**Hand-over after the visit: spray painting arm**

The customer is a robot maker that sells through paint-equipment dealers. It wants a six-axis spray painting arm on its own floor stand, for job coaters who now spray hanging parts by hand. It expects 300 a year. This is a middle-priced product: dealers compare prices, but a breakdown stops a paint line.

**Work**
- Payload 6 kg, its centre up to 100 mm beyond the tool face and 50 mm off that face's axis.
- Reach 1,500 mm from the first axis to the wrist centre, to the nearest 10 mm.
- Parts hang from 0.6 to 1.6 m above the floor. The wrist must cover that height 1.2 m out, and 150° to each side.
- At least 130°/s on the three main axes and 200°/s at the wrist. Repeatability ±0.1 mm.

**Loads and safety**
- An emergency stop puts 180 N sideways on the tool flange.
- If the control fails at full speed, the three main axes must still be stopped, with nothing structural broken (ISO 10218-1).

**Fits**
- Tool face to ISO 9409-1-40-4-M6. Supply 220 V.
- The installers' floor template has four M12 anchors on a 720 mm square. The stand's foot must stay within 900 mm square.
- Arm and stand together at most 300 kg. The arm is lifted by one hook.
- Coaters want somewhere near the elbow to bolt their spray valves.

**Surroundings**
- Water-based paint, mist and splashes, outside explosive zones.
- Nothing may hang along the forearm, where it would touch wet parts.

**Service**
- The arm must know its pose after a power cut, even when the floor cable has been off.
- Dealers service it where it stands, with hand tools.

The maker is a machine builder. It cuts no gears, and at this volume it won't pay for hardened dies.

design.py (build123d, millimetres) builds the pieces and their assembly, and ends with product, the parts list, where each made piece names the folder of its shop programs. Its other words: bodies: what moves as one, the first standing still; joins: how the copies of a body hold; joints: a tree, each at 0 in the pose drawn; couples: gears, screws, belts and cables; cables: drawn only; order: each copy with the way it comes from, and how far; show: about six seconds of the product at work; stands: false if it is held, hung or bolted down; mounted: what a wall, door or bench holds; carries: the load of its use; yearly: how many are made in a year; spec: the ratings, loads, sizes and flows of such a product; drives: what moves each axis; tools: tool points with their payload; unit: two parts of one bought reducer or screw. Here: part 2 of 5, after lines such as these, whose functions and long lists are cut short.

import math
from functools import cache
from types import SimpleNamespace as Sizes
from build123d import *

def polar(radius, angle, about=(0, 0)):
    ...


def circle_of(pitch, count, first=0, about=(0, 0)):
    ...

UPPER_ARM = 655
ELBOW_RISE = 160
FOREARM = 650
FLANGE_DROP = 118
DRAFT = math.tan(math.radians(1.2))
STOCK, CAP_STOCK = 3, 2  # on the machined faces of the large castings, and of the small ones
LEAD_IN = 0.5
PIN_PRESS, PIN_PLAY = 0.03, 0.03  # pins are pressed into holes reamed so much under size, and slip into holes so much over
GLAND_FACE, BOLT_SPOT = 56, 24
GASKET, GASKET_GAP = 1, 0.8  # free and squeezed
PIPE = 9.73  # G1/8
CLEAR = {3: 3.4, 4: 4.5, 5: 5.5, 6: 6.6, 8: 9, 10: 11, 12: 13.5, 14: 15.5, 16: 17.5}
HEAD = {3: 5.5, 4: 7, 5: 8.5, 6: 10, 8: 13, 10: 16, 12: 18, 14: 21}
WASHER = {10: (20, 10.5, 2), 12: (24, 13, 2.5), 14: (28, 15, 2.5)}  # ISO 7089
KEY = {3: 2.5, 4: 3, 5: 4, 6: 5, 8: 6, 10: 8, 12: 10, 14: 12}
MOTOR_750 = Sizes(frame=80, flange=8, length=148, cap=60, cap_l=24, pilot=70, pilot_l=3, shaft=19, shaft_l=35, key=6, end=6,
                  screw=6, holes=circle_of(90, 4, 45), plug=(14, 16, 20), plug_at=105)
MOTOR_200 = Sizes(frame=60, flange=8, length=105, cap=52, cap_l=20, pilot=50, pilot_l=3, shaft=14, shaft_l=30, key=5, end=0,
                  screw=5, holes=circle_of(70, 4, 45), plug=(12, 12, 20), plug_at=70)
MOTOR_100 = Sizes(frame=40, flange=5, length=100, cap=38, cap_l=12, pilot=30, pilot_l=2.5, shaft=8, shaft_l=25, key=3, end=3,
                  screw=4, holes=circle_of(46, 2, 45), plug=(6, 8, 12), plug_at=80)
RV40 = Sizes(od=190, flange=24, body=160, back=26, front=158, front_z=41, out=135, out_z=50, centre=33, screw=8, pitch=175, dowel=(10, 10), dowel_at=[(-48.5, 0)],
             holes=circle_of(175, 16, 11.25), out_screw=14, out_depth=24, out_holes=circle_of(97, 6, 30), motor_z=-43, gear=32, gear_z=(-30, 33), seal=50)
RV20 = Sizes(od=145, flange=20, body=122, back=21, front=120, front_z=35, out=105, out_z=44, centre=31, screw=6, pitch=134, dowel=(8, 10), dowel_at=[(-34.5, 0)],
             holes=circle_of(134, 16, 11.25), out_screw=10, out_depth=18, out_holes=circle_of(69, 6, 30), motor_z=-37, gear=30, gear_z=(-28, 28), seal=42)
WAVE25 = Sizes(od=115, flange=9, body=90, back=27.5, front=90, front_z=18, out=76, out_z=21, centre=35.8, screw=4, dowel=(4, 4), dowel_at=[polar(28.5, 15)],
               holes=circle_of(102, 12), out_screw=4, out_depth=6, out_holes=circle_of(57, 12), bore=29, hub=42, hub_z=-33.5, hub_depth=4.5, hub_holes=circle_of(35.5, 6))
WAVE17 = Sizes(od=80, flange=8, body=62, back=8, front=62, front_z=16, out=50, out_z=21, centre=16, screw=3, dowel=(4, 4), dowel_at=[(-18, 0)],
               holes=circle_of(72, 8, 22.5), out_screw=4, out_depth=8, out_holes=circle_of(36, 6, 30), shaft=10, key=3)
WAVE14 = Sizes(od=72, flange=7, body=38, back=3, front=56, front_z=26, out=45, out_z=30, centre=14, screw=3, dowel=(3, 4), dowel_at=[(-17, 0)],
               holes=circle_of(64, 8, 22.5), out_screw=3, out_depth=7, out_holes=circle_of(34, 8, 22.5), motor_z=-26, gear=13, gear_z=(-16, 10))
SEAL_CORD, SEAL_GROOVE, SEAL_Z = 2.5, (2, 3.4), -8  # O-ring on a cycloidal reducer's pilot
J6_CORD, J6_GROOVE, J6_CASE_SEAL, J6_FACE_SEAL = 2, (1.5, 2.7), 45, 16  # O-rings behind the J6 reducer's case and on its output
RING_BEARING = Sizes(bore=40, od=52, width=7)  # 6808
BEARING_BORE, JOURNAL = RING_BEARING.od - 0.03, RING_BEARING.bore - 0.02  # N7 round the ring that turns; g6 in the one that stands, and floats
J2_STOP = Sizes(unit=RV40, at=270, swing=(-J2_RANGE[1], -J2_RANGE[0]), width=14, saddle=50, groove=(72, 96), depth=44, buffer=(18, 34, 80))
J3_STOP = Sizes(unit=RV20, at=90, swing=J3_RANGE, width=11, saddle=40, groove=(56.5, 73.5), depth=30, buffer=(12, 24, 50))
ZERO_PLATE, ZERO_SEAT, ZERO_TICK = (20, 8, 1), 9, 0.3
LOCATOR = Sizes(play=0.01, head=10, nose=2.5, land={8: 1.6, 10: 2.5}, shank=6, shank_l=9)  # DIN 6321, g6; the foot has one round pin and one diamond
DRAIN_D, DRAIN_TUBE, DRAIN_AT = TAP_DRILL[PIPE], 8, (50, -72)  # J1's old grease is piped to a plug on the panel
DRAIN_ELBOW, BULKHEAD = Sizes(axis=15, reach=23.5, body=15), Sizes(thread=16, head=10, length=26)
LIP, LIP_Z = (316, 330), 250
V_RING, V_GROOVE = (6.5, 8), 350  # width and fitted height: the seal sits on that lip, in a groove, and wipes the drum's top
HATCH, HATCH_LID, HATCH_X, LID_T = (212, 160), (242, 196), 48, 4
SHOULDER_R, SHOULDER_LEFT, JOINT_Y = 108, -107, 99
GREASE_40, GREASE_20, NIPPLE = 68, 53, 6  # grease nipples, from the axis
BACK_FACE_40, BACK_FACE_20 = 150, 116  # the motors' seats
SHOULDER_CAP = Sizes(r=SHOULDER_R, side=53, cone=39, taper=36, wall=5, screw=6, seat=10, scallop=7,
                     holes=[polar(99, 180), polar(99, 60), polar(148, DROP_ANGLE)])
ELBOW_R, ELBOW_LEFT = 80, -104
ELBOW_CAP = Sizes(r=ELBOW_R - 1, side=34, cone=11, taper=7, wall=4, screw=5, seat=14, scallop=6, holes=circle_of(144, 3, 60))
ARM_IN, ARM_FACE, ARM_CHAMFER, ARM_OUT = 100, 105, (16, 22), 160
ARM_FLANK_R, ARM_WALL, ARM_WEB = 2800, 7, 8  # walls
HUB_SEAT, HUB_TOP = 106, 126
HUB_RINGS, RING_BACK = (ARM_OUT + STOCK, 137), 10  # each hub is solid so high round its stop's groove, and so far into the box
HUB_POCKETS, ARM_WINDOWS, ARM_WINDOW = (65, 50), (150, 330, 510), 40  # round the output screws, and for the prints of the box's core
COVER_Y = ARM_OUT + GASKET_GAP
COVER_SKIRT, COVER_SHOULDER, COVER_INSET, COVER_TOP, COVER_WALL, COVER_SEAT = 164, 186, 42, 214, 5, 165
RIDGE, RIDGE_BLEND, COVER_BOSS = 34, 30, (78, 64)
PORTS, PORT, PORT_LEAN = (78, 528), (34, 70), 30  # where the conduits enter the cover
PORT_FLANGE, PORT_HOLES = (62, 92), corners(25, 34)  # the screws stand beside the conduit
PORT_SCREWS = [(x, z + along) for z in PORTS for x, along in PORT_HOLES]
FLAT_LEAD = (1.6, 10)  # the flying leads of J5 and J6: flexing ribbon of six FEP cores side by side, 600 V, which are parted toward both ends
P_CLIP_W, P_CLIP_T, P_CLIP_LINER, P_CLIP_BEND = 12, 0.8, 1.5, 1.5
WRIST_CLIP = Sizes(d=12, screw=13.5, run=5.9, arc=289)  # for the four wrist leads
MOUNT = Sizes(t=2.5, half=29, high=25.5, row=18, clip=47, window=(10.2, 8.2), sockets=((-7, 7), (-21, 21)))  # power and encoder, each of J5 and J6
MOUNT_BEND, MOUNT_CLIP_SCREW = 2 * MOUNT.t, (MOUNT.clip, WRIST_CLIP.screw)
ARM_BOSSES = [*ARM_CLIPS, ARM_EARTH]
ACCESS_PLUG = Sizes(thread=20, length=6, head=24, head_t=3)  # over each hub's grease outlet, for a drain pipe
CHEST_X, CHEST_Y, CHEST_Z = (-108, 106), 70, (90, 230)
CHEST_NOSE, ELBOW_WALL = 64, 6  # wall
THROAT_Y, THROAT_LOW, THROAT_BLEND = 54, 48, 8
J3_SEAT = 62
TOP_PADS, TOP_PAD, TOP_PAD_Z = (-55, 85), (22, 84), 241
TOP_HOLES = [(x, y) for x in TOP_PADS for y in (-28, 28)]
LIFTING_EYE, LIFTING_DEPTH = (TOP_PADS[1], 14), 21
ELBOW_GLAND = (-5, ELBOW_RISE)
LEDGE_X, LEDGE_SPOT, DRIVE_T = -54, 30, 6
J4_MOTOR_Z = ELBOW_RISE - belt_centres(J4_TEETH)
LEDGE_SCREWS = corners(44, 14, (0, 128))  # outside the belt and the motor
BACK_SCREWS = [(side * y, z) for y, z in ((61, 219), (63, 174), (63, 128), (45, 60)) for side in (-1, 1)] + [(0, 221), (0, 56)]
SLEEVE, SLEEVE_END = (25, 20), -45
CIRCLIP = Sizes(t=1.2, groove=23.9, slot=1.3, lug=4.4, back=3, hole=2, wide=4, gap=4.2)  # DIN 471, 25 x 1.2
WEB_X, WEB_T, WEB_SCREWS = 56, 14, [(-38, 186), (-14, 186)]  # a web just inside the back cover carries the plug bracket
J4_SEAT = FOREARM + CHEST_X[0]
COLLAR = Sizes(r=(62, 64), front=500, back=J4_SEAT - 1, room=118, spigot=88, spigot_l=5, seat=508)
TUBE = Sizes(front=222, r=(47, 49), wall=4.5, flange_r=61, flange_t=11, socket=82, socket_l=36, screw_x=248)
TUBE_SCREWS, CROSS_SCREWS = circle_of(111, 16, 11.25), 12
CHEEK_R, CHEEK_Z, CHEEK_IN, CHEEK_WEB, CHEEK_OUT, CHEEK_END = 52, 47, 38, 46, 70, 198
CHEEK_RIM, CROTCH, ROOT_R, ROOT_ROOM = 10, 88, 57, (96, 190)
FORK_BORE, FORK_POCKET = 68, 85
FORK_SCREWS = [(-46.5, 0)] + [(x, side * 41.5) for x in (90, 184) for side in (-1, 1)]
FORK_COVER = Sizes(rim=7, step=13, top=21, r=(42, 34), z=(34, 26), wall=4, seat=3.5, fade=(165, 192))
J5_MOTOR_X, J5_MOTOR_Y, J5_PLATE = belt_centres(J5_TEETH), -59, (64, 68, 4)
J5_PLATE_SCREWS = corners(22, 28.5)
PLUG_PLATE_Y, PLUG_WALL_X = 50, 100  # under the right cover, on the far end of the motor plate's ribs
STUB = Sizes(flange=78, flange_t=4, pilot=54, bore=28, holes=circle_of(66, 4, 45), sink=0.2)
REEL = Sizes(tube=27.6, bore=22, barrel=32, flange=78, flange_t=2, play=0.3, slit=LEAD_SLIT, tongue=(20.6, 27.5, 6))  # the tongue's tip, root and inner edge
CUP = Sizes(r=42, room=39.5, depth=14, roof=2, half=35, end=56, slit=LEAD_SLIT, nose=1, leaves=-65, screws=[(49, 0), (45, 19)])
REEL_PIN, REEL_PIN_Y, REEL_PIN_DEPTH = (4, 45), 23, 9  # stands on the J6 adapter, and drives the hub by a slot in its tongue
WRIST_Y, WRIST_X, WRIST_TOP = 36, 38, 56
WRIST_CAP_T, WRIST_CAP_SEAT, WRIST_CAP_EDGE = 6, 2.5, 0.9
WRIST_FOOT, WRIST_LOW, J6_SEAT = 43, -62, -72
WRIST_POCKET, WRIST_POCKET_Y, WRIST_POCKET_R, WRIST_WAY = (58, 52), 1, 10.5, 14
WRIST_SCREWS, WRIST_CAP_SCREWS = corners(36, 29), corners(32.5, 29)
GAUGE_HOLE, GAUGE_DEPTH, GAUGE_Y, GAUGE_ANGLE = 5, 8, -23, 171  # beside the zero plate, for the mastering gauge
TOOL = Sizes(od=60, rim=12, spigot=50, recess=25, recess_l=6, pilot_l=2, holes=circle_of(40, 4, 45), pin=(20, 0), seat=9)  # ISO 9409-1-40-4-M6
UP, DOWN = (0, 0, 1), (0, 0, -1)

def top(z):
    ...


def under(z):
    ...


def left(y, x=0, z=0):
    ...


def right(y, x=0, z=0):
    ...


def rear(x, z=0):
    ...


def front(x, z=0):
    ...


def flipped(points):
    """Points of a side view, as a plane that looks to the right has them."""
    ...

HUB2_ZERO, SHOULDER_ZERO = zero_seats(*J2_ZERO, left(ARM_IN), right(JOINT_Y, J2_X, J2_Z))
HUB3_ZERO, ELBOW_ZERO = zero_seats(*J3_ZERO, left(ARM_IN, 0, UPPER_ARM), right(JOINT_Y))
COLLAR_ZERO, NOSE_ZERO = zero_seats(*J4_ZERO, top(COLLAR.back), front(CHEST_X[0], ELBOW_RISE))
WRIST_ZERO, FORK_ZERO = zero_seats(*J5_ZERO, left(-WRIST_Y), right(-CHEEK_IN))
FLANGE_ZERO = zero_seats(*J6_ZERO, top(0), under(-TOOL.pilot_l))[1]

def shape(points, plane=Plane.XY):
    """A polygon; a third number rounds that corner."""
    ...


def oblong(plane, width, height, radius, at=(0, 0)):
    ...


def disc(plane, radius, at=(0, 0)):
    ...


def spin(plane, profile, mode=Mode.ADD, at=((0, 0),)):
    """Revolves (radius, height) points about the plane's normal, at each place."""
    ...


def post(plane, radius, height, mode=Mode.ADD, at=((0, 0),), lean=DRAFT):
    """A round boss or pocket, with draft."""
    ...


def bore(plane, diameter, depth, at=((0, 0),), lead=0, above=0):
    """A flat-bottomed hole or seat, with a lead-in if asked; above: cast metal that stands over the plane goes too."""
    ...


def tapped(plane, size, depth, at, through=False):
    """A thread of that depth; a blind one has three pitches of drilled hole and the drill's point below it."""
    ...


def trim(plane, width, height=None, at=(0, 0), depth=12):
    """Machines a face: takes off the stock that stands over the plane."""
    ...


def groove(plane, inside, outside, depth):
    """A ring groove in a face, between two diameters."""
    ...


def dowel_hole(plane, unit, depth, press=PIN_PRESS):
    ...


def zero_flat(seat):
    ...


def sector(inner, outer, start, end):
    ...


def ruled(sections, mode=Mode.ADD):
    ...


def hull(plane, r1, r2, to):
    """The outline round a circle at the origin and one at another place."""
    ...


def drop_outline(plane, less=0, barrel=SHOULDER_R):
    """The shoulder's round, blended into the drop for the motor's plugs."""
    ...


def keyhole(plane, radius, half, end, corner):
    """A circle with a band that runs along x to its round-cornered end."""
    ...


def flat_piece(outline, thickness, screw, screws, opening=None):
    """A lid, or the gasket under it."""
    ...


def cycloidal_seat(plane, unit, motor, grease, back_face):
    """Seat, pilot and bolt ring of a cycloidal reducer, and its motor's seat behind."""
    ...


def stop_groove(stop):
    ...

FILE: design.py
def make_j6_zero_plate():
    r, (length, wide, t) = WAVE14.front / 2, ZERO_PLATE
    half = math.degrees(length / (2 * r + t))
    with BuildPart() as plate:  # rolled to the reducer's case
        extrude(sector(r, r + t, -half, half), wide / 2, both=True)
        extrude(oblong(rear(r + t), ZERO_TICK / 2, wide, 0), -ZERO_TICK, mode=Mode.SUBTRACT)
    return plate.part


# Motor caps: the rim lies on z = 0
def cap_body(cap, less, drop):
    lean = DRAFT * cap.side
    rows = [(-CAP_STOCK, less - CAP_STOCK * DRAFT), (cap.side - 0.4 * less, lean + less), (cap.side + cap.cone - less, lean + cap.taper - 0.6 * less * (cap.taper > 10) + less)]
    with BuildPart() as body:
        if drop:
            ruled([drop_outline(top(z), inset) for z, inset in rows])
            for (z, _), radius in zip(rows[1:], (6, 3)):
                fillet(body.edges().filter_by_position(Axis.Z, z - 0.01, z + 0.01), radius)
        else:
            spin(top(0), [(0, rows[0][0]), (cap.r - rows[0][1], rows[0][0]), (cap.r - rows[1][1], rows[1][0], 6), (cap.r - rows[2][1], rows[2][0], 3), (0, rows[2][0])])
    return body.part


def cap_room(cap, drop=False):
    with BuildPart() as room:
        add(cap_body(cap, cap.wall, drop))
        post(top(cap.side + cap.cone), cap.scallop + cap.wall + 2, -cap.side - cap.cone - 3, Mode.SUBTRACT, cap.holes)
    return room.part


def cap_skin(cap, drop=False):
    with BuildPart() as skin:
        add(cap_body(cap, 0, drop))
        for x, y in cap.holes:  # scallops for the screws
            out = (x * 30 / math.hypot(x, y), y * 30 / math.hypot(x, y))
            ruled([hull(Plane((x, y, z)), r, r + 4, out) for z, r in ((cap.seat + CAP_STOCK, cap.scallop), (cap.seat + 90, cap.scallop + 90 * DRAFT))], Mode.SUBTRACT)
    return skin.part


def finished_cap(cap, drop=False):
    with BuildPart() as piece:
        add(cap_skin(cap, drop))
        add(cap_room(cap, drop), mode=Mode.SUBTRACT)
        trim(under(0), 400)
        bore(top(cap.seat), HEAD[cap.screw] + 1.5, 0, cap.holes, above=CAP_STOCK + 1)
        bore(top(cap.seat), CLEAR[cap.screw], cap.seat, cap.holes)
    return piece.part


def make_shoulder_cap():
    return finished_cap(SHOULDER_CAP, drop=True)


def make_elbow_cap():
    return finished_cap(ELBOW_CAP)


def cap_gasket(cap, drop=False):
    outline, inside = (drop_outline(top(0), less) if drop else disc(top(0), cap.r - less) for less in (0, 7))
    with BuildPart() as hole:
        extrude(inside, GASKET, UP)
        post(top(0), 8, GASKET, Mode.SUBTRACT, cap.holes, lean=0)
    return flat_piece(outline, GASKET, cap.screw, cap.holes, hole.part.faces().sort_by(Axis.Z)[0])


def make_shoulder_gasket():
    return cap_gasket(SHOULDER_CAP, drop=True)


def make_elbow_cap_gasket():
    return cap_gasket(ELBOW_CAP)


# Upper arm
FLANK_Z = ((ARM_FLANK_R + SHOULDER_R) ** 2 - (ARM_FLANK_R + ELBOW_R) ** 2 + UPPER_ARM**2) / (2 * UPPER_ARM)
FLANK_X = math.sqrt((ARM_FLANK_R + SHOULDER_R) ** 2 - FLANK_Z**2)
HUBS = [((0, 0), SHOULDER_R, RV40), ((0, UPPER_ARM), ELBOW_R, RV20)]


def arm_half_width(z, less=0):
    return FLANK_X - math.sqrt((ARM_FLANK_R + less) ** 2 - (z - FLANK_Z) ** 2)


def arm_outline(plane, less=0):
    """Two hubs joined by hollow flanks."""
    ends = [polar(r - less, math.degrees(math.atan2(FLANK_Z - at[1], FLANK_X)), at) for at, r, _ in HUBS]
    flank = [ends[0], (arm_half_width(FLANK_Z, less), FLANK_Z), ends[1]]
    other = [(-x, z) for x, z in flank]
    return plane * Face(Wire([Edge.make_three_point_arc(*flank), Edge.make_three_point_arc(flank[2], (0, UPPER_ARM + ELBOW_R - less), other[2]),
                              Edge.make_three_point_arc(*other[::-1]), Edge.make_three_point_arc(other[0], (0, less - SHOULDER_R), flank[0])]))


COVER_SCREWS = [polar(SHOULDER_R - 8, a) for a in (-135, -45)] + [polar(ELBOW_R - 8, a, (0, UPPER_ARM)) for a in (45, 135)]
COVER_SCREWS += [(side * arm_half_width(z, 8), z) for z in (75, 235, 425, 590) for side in (-1, 1)]
STOP_GROOVES = [(left(ARM_IN, *at), stop) for (at, _, _), stop in zip(HUBS, (J2_STOP, J3_STOP))]


ARM_RIM, ARM_KNEE = ARM_OUT + STOCK, ARM_FACE + ARM_CHAMFER[1]


def arm_skin():
    lean = lambda y: DRAFT * (ARM_OUT - y)
    with BuildPart() as skin:
        ruled([arm_outline(left(y), less) for y, less in ((ARM_RIM, lean(ARM_RIM)), (ARM_KNEE, lean(ARM_KNEE)), (ARM_FACE, ARM_CHAMFER[0]))])
        for at, r, _ in HUBS:
            post(left(ARM_KNEE + 8), r - lean(ARM_KNEE + 8) - 0.3, ARM_KNEE + 8 - ARM_IN + STOCK, at=[at])
    return skin.part


def arm_room():
    """A closed box from hub to hub, and an open pocket round each hub's screws."""
    rim, knee, floor = ARM_RIM, ARM_KNEE, ARM_FACE + ARM_WEB
    span = lambda y, less: oblong(left(y), 3 * SHOULDER_R, UPPER_ARM - 2 * less, 0, (0, UPPER_ARM / 2))
    with BuildPart() as hollow:
        extrude(span(ARM_OUT - ARM_WALL, ARM_WALL), ARM_OUT - ARM_WALL - ARM_IN)
        post(left(rim), ARM_WINDOW / 2, 12, at=[(0, z) for z in ARM_WINDOWS], lean=0)
        for (at, _, _), pocket in zip(HUBS, HUB_POCKETS):
            post(left(rim), pocket + ARM_WALL, rim - ARM_IN, Mode.SUBTRACT, [at], lean=0)
    with BuildPart() as walls:
        extrude(span(rim, 0), rim - ARM_IN)
        add(hollow.part, mode=Mode.SUBTRACT)
        for (at, _, _), pocket in zip(HUBS, HUB_POCKETS):
            post(left(rim), pocket, rim - ARM_IN, Mode.SUBTRACT, [at], lean=0)
    with BuildPart() as room:
        ruled([arm_outline(left(y), less) for y, less in ((rim, ARM_WALL), (knee + 3, ARM_WALL + 1.2), (floor, ARM_CHAMFER[0] + 4))])
        add(walls.part, mode=Mode.SUBTRACT)
        for (at, r, _), pocket, high in zip(HUBS, HUB_POCKETS, HUB_RINGS):
            post(right(ARM_IN), r + RING_BACK, high - ARM_IN, Mode.SUBTRACT, flipped([at]), lean=0)
            post(left(rim), pocket, rim - HUB_TOP - CAP_STOCK, at=[at], lean=0)
        post(right(ARM_FACE), 8.5, rim - ARM_FACE, Mode.SUBTRACT, flipped(COVER_SCREWS + ARM_BOSSES))
    return room.part


def make_upper_arm():
    with BuildPart() as arm:
        add(arm_skin())
        add(arm_room(), mode=Mode.SUBTRACT)
        trim(right(ARM_OUT), 260, 1600)
        tapped(right(ARM_OUT), 5, 13, flipped(COVER_SCREWS + ARM_BOSSES))
        for (x, z), r, unit in HUBS:
            bore(left(ARM_IN, x, z), 2 * r + 4, 0, above=6)
            bore(left(ARM_IN, x, z), unit.out, HUB_SEAT - ARM_IN, lead=LEAD_IN)
            bore(left(HUB_SEAT, x, z), CLEAR[unit.out_screw], 24, unit.out_holes)
            dowel_hole(left(HUB_SEAT, x, z), unit, 24)
            bore(right(HUB_TOP, x, z), WASHER[unit.out_screw][0] + 2, 0, unit.out_holes, above=3)
            tapped(left(HUB_SEAT, x, z), 10, HUB_TOP + CAP_STOCK - HUB_SEAT, [(0, 0)], through=True)
        for plane, stop in STOP_GROOVES:
            extrude(plane * stop_groove(stop), stop.depth, (0, 1, 0), mode=Mode.SUBTRACT)
        zero_flat(HUB2_ZERO)
        zero_flat(HUB3_ZERO)
    return arm.part


def ridge_outline(plane, less):
    """The cable duct, blended into a round boss over each hub."""
    half, blend, points = RIDGE - less, RIDGE_BLEND + less, []
    for ((_, z), _, _), r, side in zip(HUBS, COVER_BOSS, (1, -1)):
        lean = math.degrees(math.acos((RIDGE + RIDGE_BLEND) / (r + RIDGE_BLEND)))
        centre = polar(r + RIDGE_BLEND, side * lean, (0, z))
        points += [polar(r - less, side * lean, (0, z)), polar(blend, 180 + side * lean / 2, centre), (half, centre[1])][::side]
    other, ends = [(-x, z) for x, z in points], [(0, less - COVER_BOSS[0]), (0, UPPER_ARM + COVER_BOSS[1] - less)]
    flank = lambda p: [Edge.make_three_point_arc(*p[:3]), Edge.make_line(*p[2:4]), Edge.make_three_point_arc(*p[3:])]
    return plane * Face(Wire([*flank(points), Edge.make_three_point_arc(points[5], ends[1], other[5]), *flank(other[::-1]), Edge.make_three_point_arc(other[0], ends[0], points[0])]))


def cover_body(less):
    low = COVER_Y - CAP_STOCK
    with BuildPart() as ridge:
        ruled([ridge_outline(left(y), less + inset) for y, inset in ((low + 1, -1), (COVER_TOP - less, 1.5))])
        fillet(ridge.edges().group_by(Axis.Y)[-1], 7 - less)
    with BuildPart() as body:
        ruled([arm_outline(left(y), inset + less) for y, inset in ((low, 0), (COVER_SKIRT - 0.6 * less, 0.2), (COVER_SHOULDER - less, COVER_INSET - 0.6 * less))])
        add(ridge.part)
        for z in PORTS * (not less):  # flat seats for the conduits' flanges
            ruled([oblong(left(y), PORT_FLANGE[0] + 2 * out, PORT_FLANGE[1] + 2 * out, 7, (0, z)) for y, out in ((COVER_TOP - 9, 0.7), (COVER_TOP, 0.5))])
    return body.part


def cover_room():
    with BuildPart() as room:
        add(cover_body(COVER_WALL))
        post(left(COVER_TOP), 10, COVER_TOP - COVER_Y + 3, Mode.SUBTRACT, COVER_SCREWS)
        post(left(COVER_TOP), 6, 11, Mode.SUBTRACT, PORT_SCREWS, lean=0.1)
    return room.part


def make_arm_cover():
    with BuildPart() as cover:
        add(cover_body(0))
        add(cover_room(), mode=Mode.SUBTRACT)
        trim(left(COVER_Y), 260, 1600)
        bore(right(COVER_SEAT), 10, 0, flipped(COVER_SCREWS), above=20)
        bore(right(COVER_SEAT), CLEAR[5], 6, flipped(COVER_SCREWS))
        for z in PORTS:
            extrude(oblong(left(COVER_TOP), *PORT, 12, (0, z)), COVER_WALL + 1, mode=Mode.SUBTRACT)
        tapped(right(COVER_TOP), 4, 11, flipped(PORT_SCREWS), through=True)
        tapped(right(COVER_TOP), ACCESS_PLUG.thread, COVER_WALL + 1, flipped([at for at, _, _ in HUBS]), through=True)
    return cover.part


def make_arm_gasket():
    with BuildPart() as hole:
        extrude(arm_outline(top(0), ARM_WALL), GASKET, (0, 0, 1))
        post(top(0), 7, GASKET, Mode.SUBTRACT, COVER_SCREWS, lean=0)
    return flat_piece(arm_outline(top(0)), GASKET, 5, COVER_SCREWS, hole.part.faces().sort_by(Axis.Z)[0])


# Elbow
def chest_outline(plane, less=0, edge=9):
    """The section of the box for J4 with the throat below it, as the back cover has it."""
    y, throat, (low, high), crown = CHEST_Y - less, THROAT_Y - less, CHEST_Z, DRAFT * CHEST_Y
    half = [(throat, THROAT_LOW + less, edge), (throat, low + 0.4 * less), (y, low + 15 + 0.4 * less, 4), (y, high - crown - less, edge)]
    return shape([(0, THROAT_LOW - crown + less), *half, (0, high - less), *[(-p[0], *p[1:]) for p in half[::-1]]], plane)


def throat_outline(y, less):
    (nose, back), r = CHEST_X, ELBOW_R - 1 - less
    return shape([(nose + 1 + less, 110), polar(r, 192), polar(r, 250), polar(r, -40), (back - 12 - less, THROAT_LOW + 2 + less), (back - 12 - less, 110)], left(y))


def elbow_skin():
    nose, back = CHEST_X[0] - STOCK, CHEST_X[1] + STOCK
    with BuildPart() as chest:
        extrude(chest_outline(rear(nose)), back - nose, (1, 0, 0))
        spin(rear(0, ELBOW_RISE), [(0, nose), (CHEST_NOSE, nose), (CHEST_NOSE + 1, nose + STOCK + 1), (92, nose + 24), (140, nose + 76), (140, back), (0, back)], Mode.INTERSECT)
    with BuildPart() as skin:
        add(chest.part)
        ruled([throat_outline(y, less) for y, less in ((THROAT_Y, 13), (THROAT_Y - 18, 0.8), (0, 0), (18 - THROAT_Y, 0.8), (-THROAT_Y, 13))])
        spin(right(0), [(0, ELBOW_LEFT - STOCK), (ELBOW_R - 0.7, ELBOW_LEFT - STOCK), (ELBOW_R + 1.6, 0), (ELBOW_R - 0.6, JOINT_Y + STOCK), (0, JOINT_Y + STOCK)])
        on_barrel = [e for e in skin.edges() if all(math.hypot((e @ t).X, (e @ t).Z) < ELBOW_R + 2 for t in (0, 0.5, 1))]
        fillet([e for e in on_barrel if abs(e.center().Y) <= THROAT_Y + 1 and e.center().Z > 1 and e.length > 20], THROAT_BLEND)
        for x in TOP_PADS:  # for a painter's valves or a welder's wire feeder
            for side in (-1, 1):
                ruled([oblong(left(side * y), TOP_PAD[0] - 2 * out, 30 - 2 * out, 3, (x, TOP_PAD_Z + STOCK - 15)) for y, out in ((0, 0), (TOP_PAD[1] / 2, 0.9))])
        post(right(CHEST_Y - 1), 26, 3 + STOCK, at=flipped([ELBOW_GLAND]), lean=0.2)
    return skin.part

def elbow_room():
    """The room for the J3 and J4 drives."""
    (nose, back), seat, wall = CHEST_X, J3_SEAT + RV20.motor_z, ELBOW_WALL
    pocket, pilot, floor = RV20.body / 2 - STOCK, MOTOR_750.pilot / 2 - STOCK, J3_SEAT - RV20.back + 1
    with BuildPart() as room:
        extrude(chest_outline(rear(nose + 16), wall, 5), back + STOCK - nose - 16, (1, 0, 0))
        spin(rear(0, ELBOW_RISE), [(0, nose), (70, nose), (70, nose + 16), (90, nose + 29), (134, nose + 77), (134, back + STOCK), (0, back + STOCK)], Mode.INTERSECT)
        extrude(oblong(left(seat - STOCK), 110, 60, 10, (0, 60)), seat - STOCK + THROAT_Y - wall)
        spin(right(0), [(0, ELBOW_LEFT - STOCK), (ELBOW_R - 7, ELBOW_LEFT - STOCK), (ELBOW_R - 5, seat - STOCK), (0, seat - STOCK)])
        spin(right(0), [(0, seat - STOCK), (58, seat - STOCK), (62, 33), (74, 35), (74, JOINT_Y), (0, JOINT_Y)], Mode.SUBTRACT)
        post(left(ELBOW_LEFT - STOCK), 7.5, -26, Mode.SUBTRACT, ELBOW_CAP.holes, lean=0)
        for y, z in LEDGE_SCREWS:
            extrude(oblong(rear(LEDGE_X + 2), 30, 16, 6, (y + math.copysign(7, y), z)), -20, mode=Mode.SUBTRACT)
        post(rear(back + STOCK), 6.5, -22, Mode.SUBTRACT, BACK_SCREWS, lean=0)
        extrude(oblong(rear(WEB_X + CAP_STOCK), 62, 52, 6, (-35, 200)), -WEB_T - CAP_STOCK, mode=Mode.SUBTRACT)
        post(top(CHEST_Z[1]), 12, -20, Mode.SUBTRACT, [LIFTING_EYE], lean=0)
        post(right(CHEST_Y), 23, -9, Mode.SUBTRACT, flipped([ELBOW_GLAND]), lean=0)
        post(rear(nose - STOCK, ELBOW_RISE), WAVE25.body / 2 - STOCK, 22, lean=0)
        spin(right(0), [(0, seat - STOCK - 1), (pilot, seat - STOCK - 1), (pilot, floor), (pocket, floor), (pocket, J3_SEAT + STOCK), (RV20.od / 2 - 2, J3_SEAT + STOCK),
                        (RV20.od / 2 - 2, JOINT_Y + STOCK), (0, JOINT_Y + STOCK)])
    return room.part


def web_seat():
    return oblong(rear(WEB_X), 58, 56, 11, (-28, WEB_SCREWS[0][1]))


def make_elbow_housing():
    nose, back = front(CHEST_X[0], ELBOW_RISE), rear(CHEST_X[1])
    with BuildPart() as elbow:
        add(elbow_skin())
        add(elbow_room(), mode=Mode.SUBTRACT)
        bore(right(JOINT_Y), 2 * ELBOW_R + 8, 0, above=6)
        bore(right(JOINT_Y), RV20.od + 1, JOINT_Y - J3_SEAT)
        cycloidal_seat(right(J3_SEAT), RV20, MOTOR_750, GREASE_20, BACK_FACE_20)
        bore(right(CHEST_Y + 2), GLAND_FACE, 0, flipped([ELBOW_GLAND]), above=6)
        tapped(right(CHEST_Y + 2), 32, 12, flipped([ELBOW_GLAND]), through=True)
        trim(left(ELBOW_LEFT), 2 * ELBOW_R + 8)
        tapped(left(ELBOW_LEFT), 5, 12, ELBOW_CAP.holes)
        trim(nose, 150)
        bore(nose, WAVE25.body, 24, lead=LEAD_IN)
        tapped(nose, WAVE25.screw, 11, WAVE25.holes)
        trim(back, 160, 220, (0, 140))
        tapped(back, 4, 10, BACK_SCREWS)
        bore(rear(LEDGE_X), LEDGE_SPOT, 0, LEDGE_SCREWS, above=4)
        tapped(rear(LEDGE_X), 5, 12, LEDGE_SCREWS)
        extrude(web_seat(), CAP_STOCK + 1, mode=Mode.SUBTRACT)
        tapped(rear(WEB_X), 4, WEB_T, WEB_SCREWS, through=True)
        trim(top(TOP_PAD_Z), 240)
        tapped(top(TOP_PAD_Z), 6, 9, TOP_HOLES)
        tapped(top(TOP_PAD_Z), 12, LIFTING_DEPTH, [LIFTING_EYE])
        zero_flat(ELBOW_ZERO)
        zero_flat(NOSE_ZERO)
    return elbow.part


def make_elbow_cover():
    return flat_piece(chest_outline(top(0), 0.5), LID_T, 4, BACK_SCREWS)


def make_elbow_cover_gasket():
    with BuildPart() as hole:
        extrude(chest_outline(top(0), ELBOW_WALL, 5), GASKET)
        post(top(0), 6, GASKET, Mode.SUBTRACT, BACK_SCREWS, lean=0)
    return flat_piece(chest_outline(top(0), 0.5), GASKET, 4, BACK_SCREWS, hole.part.faces().sort_by(Axis.Z)[0])


DRIVE_HALF = [(31, 69, 5), (31, 98, 4), (52, 106, 4), (52, 151, 4), (24, 151, 4), (14, 136, 4)]
J4_MOTOR_SCREWS = [(y, J4_MOTOR_Z + z) for y, z in MOTOR_200.holes]
SLIDE = 2  # belt adjustment each way


def make_drive_plate():
    with BuildPart() as plate:  # carries the J4 motor, and slides on the ledges to tension its belt
        with BuildSketch():
            add(shape(DRIVE_HALF + [(-p[0], *p[1:]) for p in DRIVE_HALF[::-1]]))
            with Locations((0, J4_MOTOR_Z)):
                Circle(MOTOR_200.pilot / 2 + 0.2, mode=Mode.SUBTRACT)
            with Locations(LEDGE_SCREWS):
                SlotCenterToCenter(2 * SLIDE, CLEAR[5], rotation=90, mode=Mode.SUBTRACT)
        extrude(amount=DRIVE_T)
        tapped(top(DRIVE_T), MOTOR_200.screw, DRIVE_T, J4_MOTOR_SCREWS, through=True)
    return plate.part


J4_OUT, COLLAR_NOSE = J4_SEAT - WAVE25.out_z, COLLAR.front - COLLAR.spigot_l
COLLAR_WEB, SLEEVE_START = J4_OUT - 4, COLLAR_NOSE - 5
SLEEVE_L = FOREARM + SLEEVE_END - SLEEVE_START
SLEEVE_GROOVES = (COLLAR_NOSE - CIRCLIP.slot - SLEEVE_START, COLLAR_WEB - SLEEVE_START)  # a circlip on each side of the collar's web


def make_cable_sleeve():
    with BuildPart() as sleeve:
        spin(top(0), [(SLEEVE[1] / 2, 0), (SLEEVE[0] / 2, 0), (SLEEVE[0] / 2, SLEEVE_L), (SLEEVE[1] / 2, SLEEVE_L)])
        for z in SLEEVE_GROOVES:
            spin(top(z), [(CIRCLIP.groove / 2, 0), (SLEEVE[0], 0), (SLEEVE[0], CIRCLIP.slot), (CIRCLIP.groove / 2, CIRCLIP.slot)], Mode.SUBTRACT)
    return sleeve.part


# Forearm: its round pieces lie along z, which is the forearm's x
SLEEVE_SEAT, COLLAR_SPIGOT = SLEEVE[0] + 0.1, COLLAR.spigot - 0.04
COLLAR_OUTSIDE = [(COLLAR_SPIGOT / 2 - LEAD_IN, COLLAR_NOSE), (COLLAR_SPIGOT / 2, COLLAR_NOSE + LEAD_IN), (COLLAR_SPIGOT / 2, COLLAR.front), (COLLAR.r[0] - 1, COLLAR.front),
                  (COLLAR.r[0], COLLAR.front + 1), (COLLAR.r[1], COLLAR.back - 8), (COLLAR.r[1], COLLAR.back)]
COLLAR_INSIDE = [(COLLAR.room / 2, COLLAR.back), (COLLAR.room / 2, J4_OUT + 2), (WAVE25.out / 2, J4_OUT + 2), (WAVE25.out / 2, J4_OUT), (19, J4_OUT), (19, COLLAR_WEB),
                 (SLEEVE_SEAT / 2 + LEAD_IN, COLLAR_WEB), (SLEEVE_SEAT / 2, COLLAR_WEB - LEAD_IN), (SLEEVE_SEAT / 2, COLLAR_NOSE)]


def make_collar():
    c, nose = COLLAR, COLLAR_NOSE
    with BuildPart() as collar:
        spin(top(0), COLLAR_OUTSIDE + COLLAR_INSIDE)
        bore(under(c.seat), 8, 0, WAVE25.out_holes, above=c.seat - nose)
        bore(under(c.seat), CLEAR[4], J4_OUT - c.seat, WAVE25.out_holes)
        tapped(under(c.front), 4, 11, TUBE_SCREWS)
        dowel_hole(under(nose), WAVE25, J4_OUT - nose)
        zero_flat(COLLAR_ZERO)
    return collar.part


TUBE_SEAT = COLLAR.front - TUBE.flange_t
TUBE_END_R = TUBE.r[0]


def cross_planes(x):
    """Planes on the tube's skin, for the screws that hold the fork; the tube lies along z."""
    return [Plane((*polar(TUBE_END_R, a), x), (0, 0, 1), (*polar(1, a), 0)) for a in range(0, 360, 360 // CROSS_SCREWS)]


TUBE_PROFILE = [(TUBE_END_R, TUBE.front), (TUBE_END_R, TUBE.front + TUBE.socket_l + 4), (TUBE.r[1], TUBE_SEAT), (TUBE.flange_r - 1, TUBE_SEAT), (TUBE.flange_r, TUBE_SEAT + 1)]


def tube_room():
    t, s, bore_r = TUBE, CAP_STOCK, TUBE.r[0] - TUBE.wall
    with BuildPart() as room:
        spin(top(0), [(0, t.front - s), (t.socket / 2 - s, t.front - s), (t.socket / 2 - s, t.front + t.socket_l + 1), (bore_r, t.front + t.socket_l + 6), (bore_r + 1.5, TUBE_SEAT - 12),
                      (COLLAR.spigot / 2 - s, TUBE_SEAT), (COLLAR.spigot / 2 - s, COLLAR.front + s), (0, COLLAR.front + s)])
    return room.part


def make_forearm_tube():
    t = TUBE
    with BuildPart() as tube:
        spin(top(0), [(0, t.front), *TUBE_PROFILE, (t.flange_r, COLLAR.front), (0, COLLAR.front)])
        add(tube_room(), mode=Mode.SUBTRACT)
        bore(under(t.front), t.socket, t.socket_l + 6, lead=LEAD_IN)
        bore(top(COLLAR.front), COLLAR.spigot, COLLAR.spigot_l + 2, lead=LEAD_IN)
        bore(top(COLLAR.front), CLEAR[4], t.flange_t, TUBE_SCREWS)
        for plane in cross_planes(t.screw_x):
            spin(plane, [(0, -8), (CLEAR[4] / 2, -8), (CLEAR[4] / 2, -2.7), (4.95, 0), (0, 0)], Mode.SUBTRACT)
    return tube.part


SPIGOT_END = TUBE.front + TUBE.socket_l - 1
SPIGOT = TUBE.socket - 0.04
J5_PLATE_HOLES = [(J5_MOTOR_X + x, z) for x, z in J5_PLATE_SCREWS]


def cheek_outline(plane, less=0):
    return keyhole(plane, CHEEK_R - less, CHEEK_Z - less, CHEEK_END - less, 8 - less / 2)


def fork_skin():
    out = CHEEK_OUT + 2
    with BuildPart() as skin:
        ruled([cheek_outline(left(y), DRAFT * (abs(y) - CHEEK_OUT)) for y in (out, 0, -out)])
        spin(rear(0), [(0, 125), (CHEEK_Z - 1, 125), (ROOT_R, 182, 40), (ROOT_R, TUBE.front - 5, 4), (TUBE_END_R + 3, TUBE.front + 2), (SPIGOT / 2 + 2, TUBE.front + 2.5),
                       (SPIGOT / 2 + 2, SPIGOT_END + 2), (0, SPIGOT_END + 2)])
        for side in (-1, 1):  # pockets for the belt and for the J6 cables
            ruled([cheek_outline(left(side * y), CHEEK_RIM + DRAFT * (out - y)) for y in (out, CHEEK_WEB + 2)], Mode.SUBTRACT)
    with BuildPart() as window:
        length = ROOT_ROOM[1] - ROOT_ROOM[0] - 4
        ruled([oblong(left(y), length - 2 * less, 2 * (CHEEK_Z - CHEEK_RIM - 1 - less), 6, (sum(ROOT_ROOM) / 2 - 2, 0)) for y, less in ((50, 0), (0, 1.2), (-50, 0))])
    with BuildPart() as fork:
        add(skin.part)
        add(window.part, mode=Mode.SUBTRACT)
        for x, z in J5_PLATE_HOLES:  # ribs between the motor plate and the plug plate
            ruled([oblong(left(y), 13 - 2 * less, 18 - 2 * less, 4, (x, z + math.copysign(3.5, z))) for y, less in ((J5_MOTOR_Y - 2, 1.3), (0, 0), (PLUG_PLATE_Y + 2, 1.1))])
        post(right(CHEEK_WEB + 1), 6.5, STUB.flange_t + CAP_STOCK - 1, at=flipped(CUP.screws), lean=0.1)  # bosses for the cassette
    return fork.part


def fork_room():
    """The gap between the cheeks, their bores and the cable way from the tube."""
    with BuildPart() as room:
        extrude(shape([(-60, -CHEEK_IN), (CROTCH, -CHEEK_IN, 6), (CROTCH, CHEEK_IN, 6), (-60, CHEEK_IN)]), 60, both=True)
        post(left(CHEEK_WEB + 2), STUB.pilot / 2 - STOCK, 2 * CHEEK_WEB + 4, lean=0)
        r, start = FORK_BORE / 2, ROOT_ROOM[1] - 16
        spin(rear(0), [(0, start), (r, start), (ROOT_R - 11, start + 10, 8), (ROOT_R - 11, TUBE.front - 14, 8), (r, TUBE.front - 2), (r, SPIGOT_END + CAP_STOCK), (0, SPIGOT_END + CAP_STOCK)])
    return room.part


PLATE_SEATS, CUP_SPOT = (left(J5_MOTOR_Y), right(PLUG_PLATE_Y)), 14


def plate_seat(plane):
    return oblong(plane, J5_PLATE[0] + 8, J5_PLATE[1] + 4, 6, (J5_MOTOR_X, 0))


def make_fork():
    with BuildPart() as fork:
        add(fork_skin())
        add(fork_room(), mode=Mode.SUBTRACT)
        for side, holes, size, seat in ((left(-CHEEK_WEB), WAVE17.holes, 3, WAVE17.body), (right(CHEEK_WEB), STUB.holes, 4, STUB.pilot)):
            trim(side.offset(CHEEK_OUT - CHEEK_WEB), 420, 120)
            bore(side, FORK_POCKET, 0, above=CHEEK_OUT - CHEEK_WEB)
            bore(side, seat, CHEEK_WEB - CHEEK_IN + 1, lead=LEAD_IN)
            tapped(side, size, CHEEK_WEB - CHEEK_IN, holes, through=True)
            tapped(side.offset(CHEEK_OUT - CHEEK_WEB), 4, 10, FORK_SCREWS)
        for plane in PLATE_SEATS:
            extrude(plate_seat(plane), 12, mode=Mode.SUBTRACT)
            tapped(plane, 4, 10, J5_PLATE_HOLES)
        bore(right(STUB_FACE), CUP_SPOT, 0, flipped(CUP.screws), above=CAP_STOCK + 1)
        tapped(right(STUB_FACE), 4, STUB_FACE - CHEEK_IN, flipped(CUP.screws), through=True)
        zero_flat(FORK_ZERO)
        spin(rear(0), [(70, TUBE.front), (SPIGOT / 2, TUBE.front), (SPIGOT / 2, SPIGOT_END - LEAD_IN), (SPIGOT / 2 - LEAD_IN, SPIGOT_END), (0, SPIGOT_END), (0, SPIGOT_END + 5), (70, SPIGOT_END + 5)], Mode.SUBTRACT)
        for plane in cross_planes(TUBE.screw_x):
            tapped(Plane(rear(0).location * plane.location), 4, 15, [(0, 0)], through=True)
    return fork.part


def terrace(low, high, edge):
    with BuildPart() as step:
        ruled([low, high])
        fillet(step.edges().group_by(Axis.Z)[-1], edge)
    return step.part


def fork_cover_body(less):
    c, end = FORK_COVER, CHEEK_END - 2 - less
    with BuildPart() as body:
        if not less:
            ruled([cheek_outline(top(z), inset) for z, inset in ((-CAP_STOCK, 0), (c.rim - 1, 0.3), (c.rim, 1.2))])
        add(terrace(*[keyhole(top(z), c.r[0] - less - inset, c.z[0] - less - inset, end - inset, 5) for z, inset in ((-CAP_STOCK, 0), (c.step - less, 0.6))], 3 - less / 2))
        add(terrace(*[keyhole(top(z), c.r[1] - less - inset, c.z[1] - less - inset, end - 4 - inset, 5) for z, inset in ((c.step - less - 1, 0), (c.top - less, 0.8))], 3 - less / 2))
        ramp = [(c.fade[0] - less / 4, c.top - less), (c.fade[1] - less / 4, c.step - less + 0.5), (CHEEK_END, c.step - less + 0.5), (CHEEK_END, c.top + 1), (c.fade[0] - 2, c.top + 1)]
        extrude(shape(ramp, Plane.XZ), CHEEK_Z, both=True, mode=Mode.SUBTRACT)
    return body.part


def make_fork_cover():
    with BuildPart() as cover:
        add(fork_cover_body(0))
        add(fork_cover_body(FORK_COVER.wall), mode=Mode.SUBTRACT)
        trim(under(0), 420, 120)
        bore(top(FORK_COVER.seat), 7.5, 0, FORK_SCREWS, above=12)
        bore(top(FORK_COVER.seat), CLEAR[4], FORK_COVER.seat, FORK_SCREWS)
    return cover.part


def make_fork_gasket():
    return flat_piece(cheek_outline(top(0)), GASKET, 4, FORK_SCREWS, cheek_outline(top(0), CHEEK_RIM))


def make_j5_motor_plate():
    with BuildPart() as plate:
        with BuildSketch():
            RectangleRounded(*J5_PLATE[:2], 5)
            Circle(MOTOR_100.pilot / 2 + 0.2, mode=Mode.SUBTRACT)
            with Locations(J5_PLATE_SCREWS):
                SlotCenterToCenter(2 * SLIDE, CLEAR[4], mode=Mode.SUBTRACT)
        extrude(amount=J5_PLATE[2])
        tapped(top(J5_PLATE[2]), 4, J5_PLATE[2], MOTOR_100.holes, through=True)
    return plate.part


def mirrored(half):
    """An outline from its half, about the first axis."""
    return half + [(u, -v, *r) for u, v, *r in half[::-1]]


# Feet are (x, y) and walls (z, y), each from the bend
SOCKET_WALL = [(MOUNT_BEND, MOUNT.half), (MOUNT.high, MOUNT.half, 3)]
MOUNT_WINDOWS = [(MOUNT.row, y) for pair in MOUNT.sockets for y in pair]
BRACKET_Z = ELBOW_RISE - MOUNT.t - WRIST_CLIP.d / 2 - P_CLIP_LINER - P_CLIP_T  # its clip lies on the J4 axis
PLUG_PLATE = Sizes(foot=mirrored([(MOUNT_BEND, MOUNT.half), (10, MOUNT.half), (14, J5_PLATE[1] / 2, 3), (68, J5_PLATE[1] / 2, 3), (68, 14, 3), (58, 10, 3)]), wall=mirrored(SOCKET_WALL),
                   foot_holes=[(x - PLUG_WALL_X, y) for x, y in J5_PLATE_HOLES], wall_holes=[])
PLUG_BRACKET = Sizes(foot=mirrored([(MOUNT_BEND, MOUNT.half), (12, MOUNT.half), (40, 20), (56, 20, 4)]),
                     wall=[SOCKET_WALL[0], (22, MOUNT.half, 3), (30, 45, 3), (44, 45, 4), (44, 7, 4), (MOUNT.high, 4, 2), *mirrored(SOCKET_WALL)[2:]],
                     foot_holes=[], wall_holes=[(z - BRACKET_Z, -y) for y, z in WEB_SCREWS])


def socket_mount(outlines):
    t, wall = MOUNT.t, Plane((0, 0, 0), (0, 0, 1), (-1, 0, 0))
    with BuildPart() as mount:
        extrude(shape(outlines.foot), t)
        extrude(shape(outlines.wall, wall), -t)
        extrude(left(0, MOUNT_BEND, MOUNT_BEND) * sector(t, 2 * t, 180, 270), MOUNT.half, both=True)
        for at in MOUNT_WINDOWS:
            extrude(oblong(wall, *MOUNT.window[::-1], 0, at), -t, mode=Mode.SUBTRACT)
        for plane, holes in ((top(t), outlines.foot_holes), (wall, outlines.wall_holes)):
            if holes:
                bore(plane, CLEAR[4], t, holes)
        tapped(top(t), 5, t, [MOUNT_CLIP_SCREW], through=True)
    return mount.part


def make_plug_plate():
    return socket_mount(PLUG_PLATE)


def make_plug_bracket():
    return socket_mount(PLUG_BRACKET)


STUB_TIP = WRIST_Y - RING_BEARING.width
STUB_FACE, STUB_PILOT, STUB_SINK = CHEEK_WEB + STUB.flange_t, STUB.pilot - 0.04, 9 + 2 * STUB.sink
ABUTMENT, ABUTMENT_Y = 42.5, WRIST_Y + 0.4  # a shoulder behind the inner ring keeps the bearing in its seat, and leaves it its float
STUB_OUTSIDE = [(JOURNAL / 2 - LEAD_IN, STUB_TIP), (JOURNAL / 2, STUB_TIP + LEAD_IN), (JOURNAL / 2, ABUTMENT_Y), (ABUTMENT / 2, ABUTMENT_Y), (ABUTMENT / 2, CHEEK_IN),
                (STUB_PILOT / 2 - LEAD_IN, CHEEK_IN), (STUB_PILOT / 2, CHEEK_IN + LEAD_IN), (STUB_PILOT / 2, CHEEK_WEB), (STUB.flange / 2, CHEEK_WEB), (STUB.flange / 2, STUB_FACE)]
STUB_INSIDE = [(STUB.bore / 2 + 2, STUB_FACE), (STUB.bore / 2, STUB_FACE - 2), (STUB.bore / 2, STUB_TIP + 1), (STUB.bore / 2 + 1, STUB_TIP)]


def make_wrist_stub():
    with BuildPart() as stub:  # hollow, for the J6 cables; z is the fork's y
        spin(top(0), STUB_OUTSIDE + STUB_INSIDE)
        spin(top(STUB_FACE), [(0, -STUB.flange_t), (CLEAR[4] / 2, -STUB.flange_t), (CLEAR[4] / 2, (CLEAR[4] - STUB_SINK) / 2), (STUB_SINK / 2, 0), (0, 0)], Mode.SUBTRACT, STUB.holes)
    return stub.part


REEL_FLOOR, CUP_ROOF = STUB_FACE + REEL.play + REEL.flange_t, STUB_FACE + CUP.depth
REEL_TOP, SPIRAL_Y = CUP_ROOF - REEL.play, (REEL_FLOOR + CUP_ROOF) / 2
SPIRAL = (REEL.barrel / 2 + FLAT_LEAD[0] + 0.4, CUP.room - FLAT_LEAD[0])  # the middle of the two leads, on the hub and in the cup
REEL_TUBE = [(REEL.tube / 2 - LEAD_IN, REEL.tongue[0]), (REEL.tube / 2, REEL.tongue[0] + LEAD_IN), (REEL.tube / 2, REEL_FLOOR - REEL.flange_t), (REEL.flange / 2, REEL_FLOOR - REEL.flange_t),
             (REEL.flange / 2, REEL_FLOOR)]
REEL_BARREL = [(REEL.barrel / 2 - LEAD_IN, REEL_TOP), (REEL.barrel / 2, REEL_TOP - LEAD_IN), (REEL.barrel / 2, REEL_FLOOR)]
PIN_SLOT = (REEL_PIN[0] + 0.2, REEL_PIN_Y + REEL_PIN[0] / 2 + 1)  # its width, and its end
REEL_SLIT = [polar(SPIRAL[0] / 2, a, (SPIRAL[0] / 2, 0)) for a in (150, 80, 10)]  # the leads leave the hub's bore on a half circle


def make_cassette_hub():
    tip, root, edge = REEL.tongue
    with BuildPart() as hub:  # z is the fork's y; the flange keeps the leads off the stub and its screws
        spin(top(0), [(REEL.bore / 2, tip), *REEL_TUBE, *REEL_BARREL[::-1], (REEL.bore / 2, REEL_TOP)])
        with BuildSketch(top(REEL_FLOOR)):
            SlotArc(Edge.make_three_point_arc(*REEL_SLIT), REEL.slit)
        extrude(amount=CUP.depth, mode=Mode.SUBTRACT)
        extrude(oblong(top(tip), REEL.barrel, REEL.barrel, 0, (0, edge - REEL.barrel / 2)), root - tip, mode=Mode.SUBTRACT)
        extrude(oblong(top(tip), PIN_SLOT[0], 2 * REEL.barrel, 0), PIN_SLOT[1] - tip, mode=Mode.SUBTRACT)
    return hub.part


def cup_outline():
    with BuildSketch() as outline:
        add(keyhole(top(0), CUP.r, CUP.half, CUP.end, 6))
        fillet([v for v in outline.vertices() if abs(math.hypot(v.X, v.Y) - CUP.r) < 0.01], 6)
    return outline.sketch.face()


def cup_slit(along):
    """A point of the slit, so far from where it leaves the spiral; as the cup has it."""
    return flipped([polar(along, CUP.leaves + 90, polar(SPIRAL[1], CUP.leaves))])[0]


def cup_room():
    """The room for the spiral, with its slit; the leads bend over the round nose between the two."""
    with BuildSketch() as room:
        Circle(CUP.room)
        SlotCenterPoint(cup_slit(CUP.end / 2), cup_slit(0), CUP.slit)
        fillet(room.vertices().sort_by_distance((*cup_slit(CUP.room / 2), 0))[0], CUP.nose)
    return room.sketch.face()


def make_cassette_cup():
    with BuildPart() as cup:  # z = 0 on its rim; the slit is tighter than the two leads, and grips them
        extrude(cup_outline(), CUP.depth + CUP.roof, UP)
        extrude(cup_room(), CUP.depth, UP, mode=Mode.SUBTRACT)
        bore(top(CUP.depth + CUP.roof), CLEAR[4], CUP.depth + CUP.roof, flipped(CUP.screws))
    return cup.part


# Wrist
J5_OUT = WAVE17.out_z - WAVE17.flange - CHEEK_WEB
WRIST_INNER = WRIST_POCKET_Y - WRIST_POCKET[1] / 2
GAUGE_SEAT = Plane(left(GAUGE_Y).location * Rot(0, 0, GAUGE_ANGLE) * rear(CHEEK_R).location)


def wrist_outline():
    with BuildSketch() as outline:
        Circle(CHEEK_R)
        add(shape([(-WRIST_FOOT, WRIST_LOW), (WRIST_FOOT, WRIST_LOW), (WRIST_FOOT, WRIST_LOW + 4), (WRIST_X, WRIST_LOW + 16), (WRIST_X, WRIST_TOP), (-WRIST_X, WRIST_TOP),
                   (-WRIST_X, WRIST_LOW + 16), (-WRIST_FOOT, WRIST_LOW + 4)]))
        fillet([v for v in outline.vertices() if abs(abs(v.X) - WRIST_X) < 0.01 and v.Y < WRIST_TOP - 1], 11)  # the cutter's radius
    return outline.sketch.face()


def make_wrist_body():
    with BuildPart() as body:
        extrude(left(0) * wrist_outline(), WRIST_Y, both=True)
        extrude(oblong(top(WRIST_LOW), *WRIST_POCKET, WRIST_POCKET_R, (0, WRIST_POCKET_Y)), WRIST_TOP - WRIST_LOW, mode=Mode.SUBTRACT)
        bore(left(-WRIST_Y), WAVE17.out, WRIST_Y + J5_OUT, lead=LEAD_IN)
        bore(left(J5_OUT), CLEAR[4], 10, WAVE17.out_holes)
        dowel_hole(left(J5_OUT), WAVE17, 10)
        bore(right(WRIST_Y), BEARING_BORE, RING_BEARING.width, lead=LEAD_IN)
        bore(right(WRIST_Y), RING_BEARING.od - 4, WRIST_WAY)
        tapped(under(WRIST_LOW), 4, 10, WRIST_SCREWS)
        tapped(top(WRIST_TOP), 3, 8, WRIST_CAP_SCREWS)
        zero_flat(WRIST_ZERO)
        spin(GAUGE_SEAT, [(0, 0), (GAUGE_HOLE / 2, 0), (GAUGE_HOLE / 2, -GAUGE_DEPTH), (0, -GAUGE_DEPTH - 0.3 * GAUGE_HOLE)], Mode.SUBTRACT)
    return body.part


def make_wrist_cap():
    with BuildPart() as cap:
        extrude(oblong(top(0), 2 * WRIST_X, 2 * WRIST_Y, 1), WRIST_CAP_T)
        chamfer(cap.edges().group_by(Axis.Z)[-1], WRIST_CAP_EDGE)
        bore(top(WRIST_CAP_SEAT), 6, 0, WRIST_CAP_SCREWS, above=WRIST_CAP_T)
        bore(top(WRIST_CAP_SEAT), CLEAR[3], WRIST_CAP_SEAT, WRIST_CAP_SCREWS)
    return cap.part


def make_wrist_gasket():
    return flat_piece(oblong(top(0), 2 * WRIST_X, 2 * WRIST_Y, 1), GASKET, 3, WRIST_CAP_SCREWS, oblong(top(0), *WRIST_POCKET, WRIST_POCKET_R, (0, WRIST_POCKET_Y)))


J6_MOTOR_Z = J6_SEAT - WAVE14.motor_z
CASE_GROOVE = [J6_CASE_SEAL + J6_CORD + side * J6_GROOVE[1] for side in (-1, 1)]


def adapter_pilot():
    return oblong(top(WRIST_LOW), WRIST_POCKET[0] - 0.1, WRIST_POCKET[1] - 0.1, WRIST_POCKET_R + 1, (0, WRIST_POCKET_Y))


def make_j6_adapter():
    with BuildPart() as adapter:
        extrude(oblong(top(J6_SEAT), 2 * WRIST_FOOT, 2 * WRIST_Y, 1), WRIST_LOW - J6_SEAT)
        extrude(adapter_pilot(), J6_MOTOR_Z - WRIST_LOW)
        bore(top(J6_MOTOR_Z), MOTOR_100.pilot, J6_MOTOR_Z - J6_SEAT, lead=LEAD_IN)
        bore(under(J6_SEAT), WAVE14.body, WAVE14.back + 1, lead=LEAD_IN)
        groove(under(J6_SEAT), *CASE_GROOVE, J6_GROOVE[0])
        tapped(top(J6_MOTOR_Z), 4, 9, MOTOR_100.holes)
        bore(top(J6_MOTOR_Z), REEL_PIN[0] - PIN_PRESS, REEL_PIN_DEPTH + 1, [(0, REEL_PIN_Y)])
        tapped(under(J6_SEAT), 3, 6.5, WAVE14.holes)
        bore(under(J6_SEAT), CLEAR[4], WRIST_LOW - J6_SEAT, WRIST_SCREWS)
    return adapter.part


TOOL_L = FLANGE_DROP + J6_SEAT - WAVE14.out_z
TOOL_SPIGOT, TOOL_RIM = TOOL.spigot - 0.02, TOOL.rim - TOOL.pilot_l
TOOL_OUTSIDE = [(TOOL_SPIGOT / 2 - LEAD_IN, TOOL_L), (TOOL_SPIGOT / 2, TOOL_L - LEAD_IN), (TOOL_SPIGOT / 2, TOOL_RIM), (TOOL.od / 2 - LEAD_IN, TOOL_RIM), (TOOL.od / 2, TOOL_RIM - LEAD_IN),
                (TOOL.od / 2, LEAD_IN - TOOL.pilot_l), (TOOL.od / 2 - LEAD_IN, -TOOL.pilot_l)]
TOOL_PILOT = [(WAVE14.out / 2 + LEAD_IN, -TOOL.pilot_l), (WAVE14.out / 2, LEAD_IN - TOOL.pilot_l), (WAVE14.out / 2, 0)]
FACE_SEAL_SEAT = J6_FACE_SEAL + 2 * J6_CORD


def make_tool_flange():
    t = TOOL
    with BuildPart() as flange:  # z = 0 on the reducer's output, the tool face up
        spin(top(0), [(0, TOOL_L), *TOOL_OUTSIDE, *TOOL_PILOT, (0, 0)])
        bore(top(TOOL_L), t.recess, t.recess_l, lead=LEAD_IN)
        bore(top(t.seat), 6, 0, WAVE14.out_holes, above=TOOL_L)
        bore(top(t.seat), CLEAR[3], t.seat, WAVE14.out_holes)
        tapped(top(TOOL_L), 6, 9, t.holes)
        bore(top(TOOL_L), 6, TOOL_L + t.pilot_l, [t.pin])
        bore(under(0), FACE_SEAL_SEAT, J6_GROOVE[0])
        dowel_hole(top(TOOL_L), WAVE14, TOOL_L)
        zero_flat(FLANGE_ZERO)
    return flange.part


# Bought parts, modelled to their catalogue sizes
def hexagon(plane, across):
    return shape(circle_of(across / math.cos(math.pi / 6), 6), plane)

@cache
def make_screw(standard, d, length):
    """The head bears on z = 0 and the shank points down."""
    r, tip = d / 2, min(0.1 * d, 0.6)
    shank = [(0, -length), (r - tip, -length), (r, tip - length)]
    with BuildPart() as screw:
        if standard == "ISO4762":
            head = HEAD[d] / 2
            spin(top(0), [*shank, (r, 0), (head, 0), (head, 0.9 * d), (head - 0.09 * d, d), (0, d)])
            extrude(hexagon(top(d), KEY[d]), -0.55 * d, mode=Mode.SUBTRACT)
        elif standard == "ISO10642":
            spin(top(0), [*shank, (r, -0.62 * d), (1.12 * d, 0), (0, 0)])
            extrude(hexagon(top(0), 0.625 * d), -0.4 * d, mode=Mode.SUBTRACT)
        elif standard == "ISO4017":
            spin(top(0), [*shank, (r, 0), (0, 0)])
            extrude(hexagon(top(0), 1.5 * d), 0.625 * d)
        else:
            spin(top(0), [*shank, (r, 0), (0, 0)])
            extrude(hexagon(top(0), d / 2), -0.39 * min(d, length), mode=Mode.SUBTRACT)
    return screw.part


@cache
def make_ring(outside, inside, height):
    """Washers and spacers."""
    with BuildPart() as ring:
        spin(top(0), [(inside / 2, 0), (outside / 2, 0), (outside / 2, height), (inside / 2, height)])
    return ring.part


@cache
def make_dowel(d, length):
    with BuildPart() as pin:
        spin(top(0), [(0, 0), (0.4 * d, 0), (d / 2, 0.1 * d), (d / 2, length - 0.1 * d), (0.4 * d, length), (0, length)])
    return pin.part


@cache
def make_o_ring(inside, cord=SEAL_CORD):
    with BuildPart() as ring:
        Torus((inside + cord) / 2, cord / 2)
    return ring.part


def make_v_ring():
    r, (wide, high) = LIP[1] / 2, V_RING
    with BuildPart() as ring:  # as stretched on; z = 0 on the face that its lip presses on
        spin(top(0), [(r, high), (r, 3.5), (r + wide - 1.5, -0.6), (r + wide + 0.5, -0.6), (r + wide + 0.5, 0.3), (r + 2, 4.4), (r + wide, 4.6), (r + wide, high)])
    return ring.part


@cache
def locating_pin(d, diamond):
    p, r, land = LOCATOR, (d - LOCATOR.play) / 2, LOCATOR.land[d]
    with BuildPart() as pin:
        spin(top(0), [(0, -p.shank_l), (p.shank / 2 - 0.3, -p.shank_l), (p.shank / 2, 1 - p.shank_l), (p.shank / 2, 0), (r, 0), (r, p.head - p.nose), (r - 0.7, p.head), (0, p.head)])
        for side in (-1, 1) * diamond:  # relieved along x, toward the other pin or the pilot
            extrude(shape([(side * land / 2, -r), (side * 0.36 * d, 0), (side * land / 2, r), (side * d, r), (side * d, -r)]), p.head, (0, 0, 1), mode=Mode.SUBTRACT)
    return pin.part


@cache
def make_grease_nipple():
    with BuildPart() as nipple:
        extrude(hexagon(top(0), 7), 3)
        spin(top(0), [(0, -5.5), (NIPPLE / 2 - 0.6, -5.5), (NIPPLE / 2, -4.9), (NIPPLE / 2, 3), (2.45, 4.4), (2.45, 5.8), (3.25, 6.8), (3.25, 7.9), (1.6, 10.5), (0, 10.5)])
        bore(under(-5.5), 2.5, 8.5)
    return nipple.part


def make_drain_elbow():
    e = DRAIN_ELBOW
    with BuildPart() as elbow:  # the tube leaves along +x
        extrude(hexagon(top(0), 13), 5)
        spin(top(0), [(0, -6), (PIPE / 2, -6), (PIPE / 2, 5), (e.body / 2 - 0.5, 5), (e.body / 2 - 0.5, e.axis + e.body / 2 + 0.5, 3), (0, e.axis + e.body / 2 + 0.5)])
        spin(rear(0, e.axis), [(0, 0), (e.body / 2 - 1, 0), (e.body / 2 - 1, 8), (e.body / 2, 9), (e.body / 2, e.reach - 2.5), (6, e.reach - 2.5), (6, e.reach), (0, e.reach)])
        bore(rear(e.reach, e.axis), DRAIN_TUBE + 0.2, 18.5)
        bore(rear(e.reach, e.axis), 5, e.reach)
        bore(under(-6), 5.6, e.axis + 9)
    return elbow.part


def make_drain_bulkhead():
    b = BULKHEAD
    with BuildPart() as bulkhead:
        extrude(hexagon(top(0), 19), b.head)
        spin(top(0), [(0, -b.length), (6, -b.length), (6, 3 - b.length), (b.thread / 2, 3 - b.length), (b.thread / 2, 0), (0, 0)])
        bore(under(-b.length), DRAIN_TUBE + 0.2, 18.5)
        bore(top(b.head), 6, b.head + b.length)
        bore(top(b.head), PIPE, b.head)
    return bulkhead.part


def make_drain_plug():
    with BuildPart() as plug:  # its taper is left off
        post(top(0), PIPE / 2, -8, lean=0)
        extrude(hexagon(top(0), 5), -4, mode=Mode.SUBTRACT)
    return plug.part


def make_access_plug():
    p = ACCESS_PLUG
    with BuildPart() as plug:
        spin(top(0), [(0, -p.length), (p.thread / 2, -p.length), (p.thread / 2, 0), (p.head / 2, 0), (p.head / 2, p.head_t, 1), (0, p.head_t)])
        extrude(hexagon(top(p.head_t), 8), -5, mode=Mode.SUBTRACT)
    return plug.part


def make_nut(d, height):
    with BuildPart() as nut:
        extrude(hexagon(top(0), 1.5 * d), height)
        bore(top(height), d, height)
    return nut.part


def plug_places(m):
    """Middles of the power and the encoder plug."""
    return [Vector(m.frame / 2 + m.plug[0] / 2, side * (m.plug[1] / 2 + 1), -m.plug_at) for side in (1, -1)]


def rotor_profile(m, gap):
    """Encoder disc, brake disc and magnet rotor on their shaft."""
    r, tail = m.shaft / 2 + gap, m.cap_l - m.length
    discs = [(0.3 * m.cap, tail - 0.5 * m.cap_l, 0.02 * m.frame), (0.36 * m.frame, tail + 0.1 * m.length, 0.05 * m.frame), (0.26 * m.frame, tail + 0.25 * m.length, 0.4 * m.length)]
    profile = [(0, 5 - m.length - gap), (r, 5 - m.length - gap)]
    for radius, start, length in discs:
        profile += [(r, start - gap), (radius + gap, start - gap), (radius + gap, start + length + gap), (r, start + length + gap)]
    return profile + [(r, m.shaft_l), (0, m.shaft_l)]


def motor_section(m):
    half, cut = m.frame / 2, (math.hypot(*m.holes[0]) - HEAD[m.screw] / 2 - 0.4) * math.sqrt(2) - m.frame / 2
    return [(half, -cut), (half, cut), (cut, half), (-cut, half), (-half, cut), (-half, -cut), (-cut, -half), (cut, -half)]
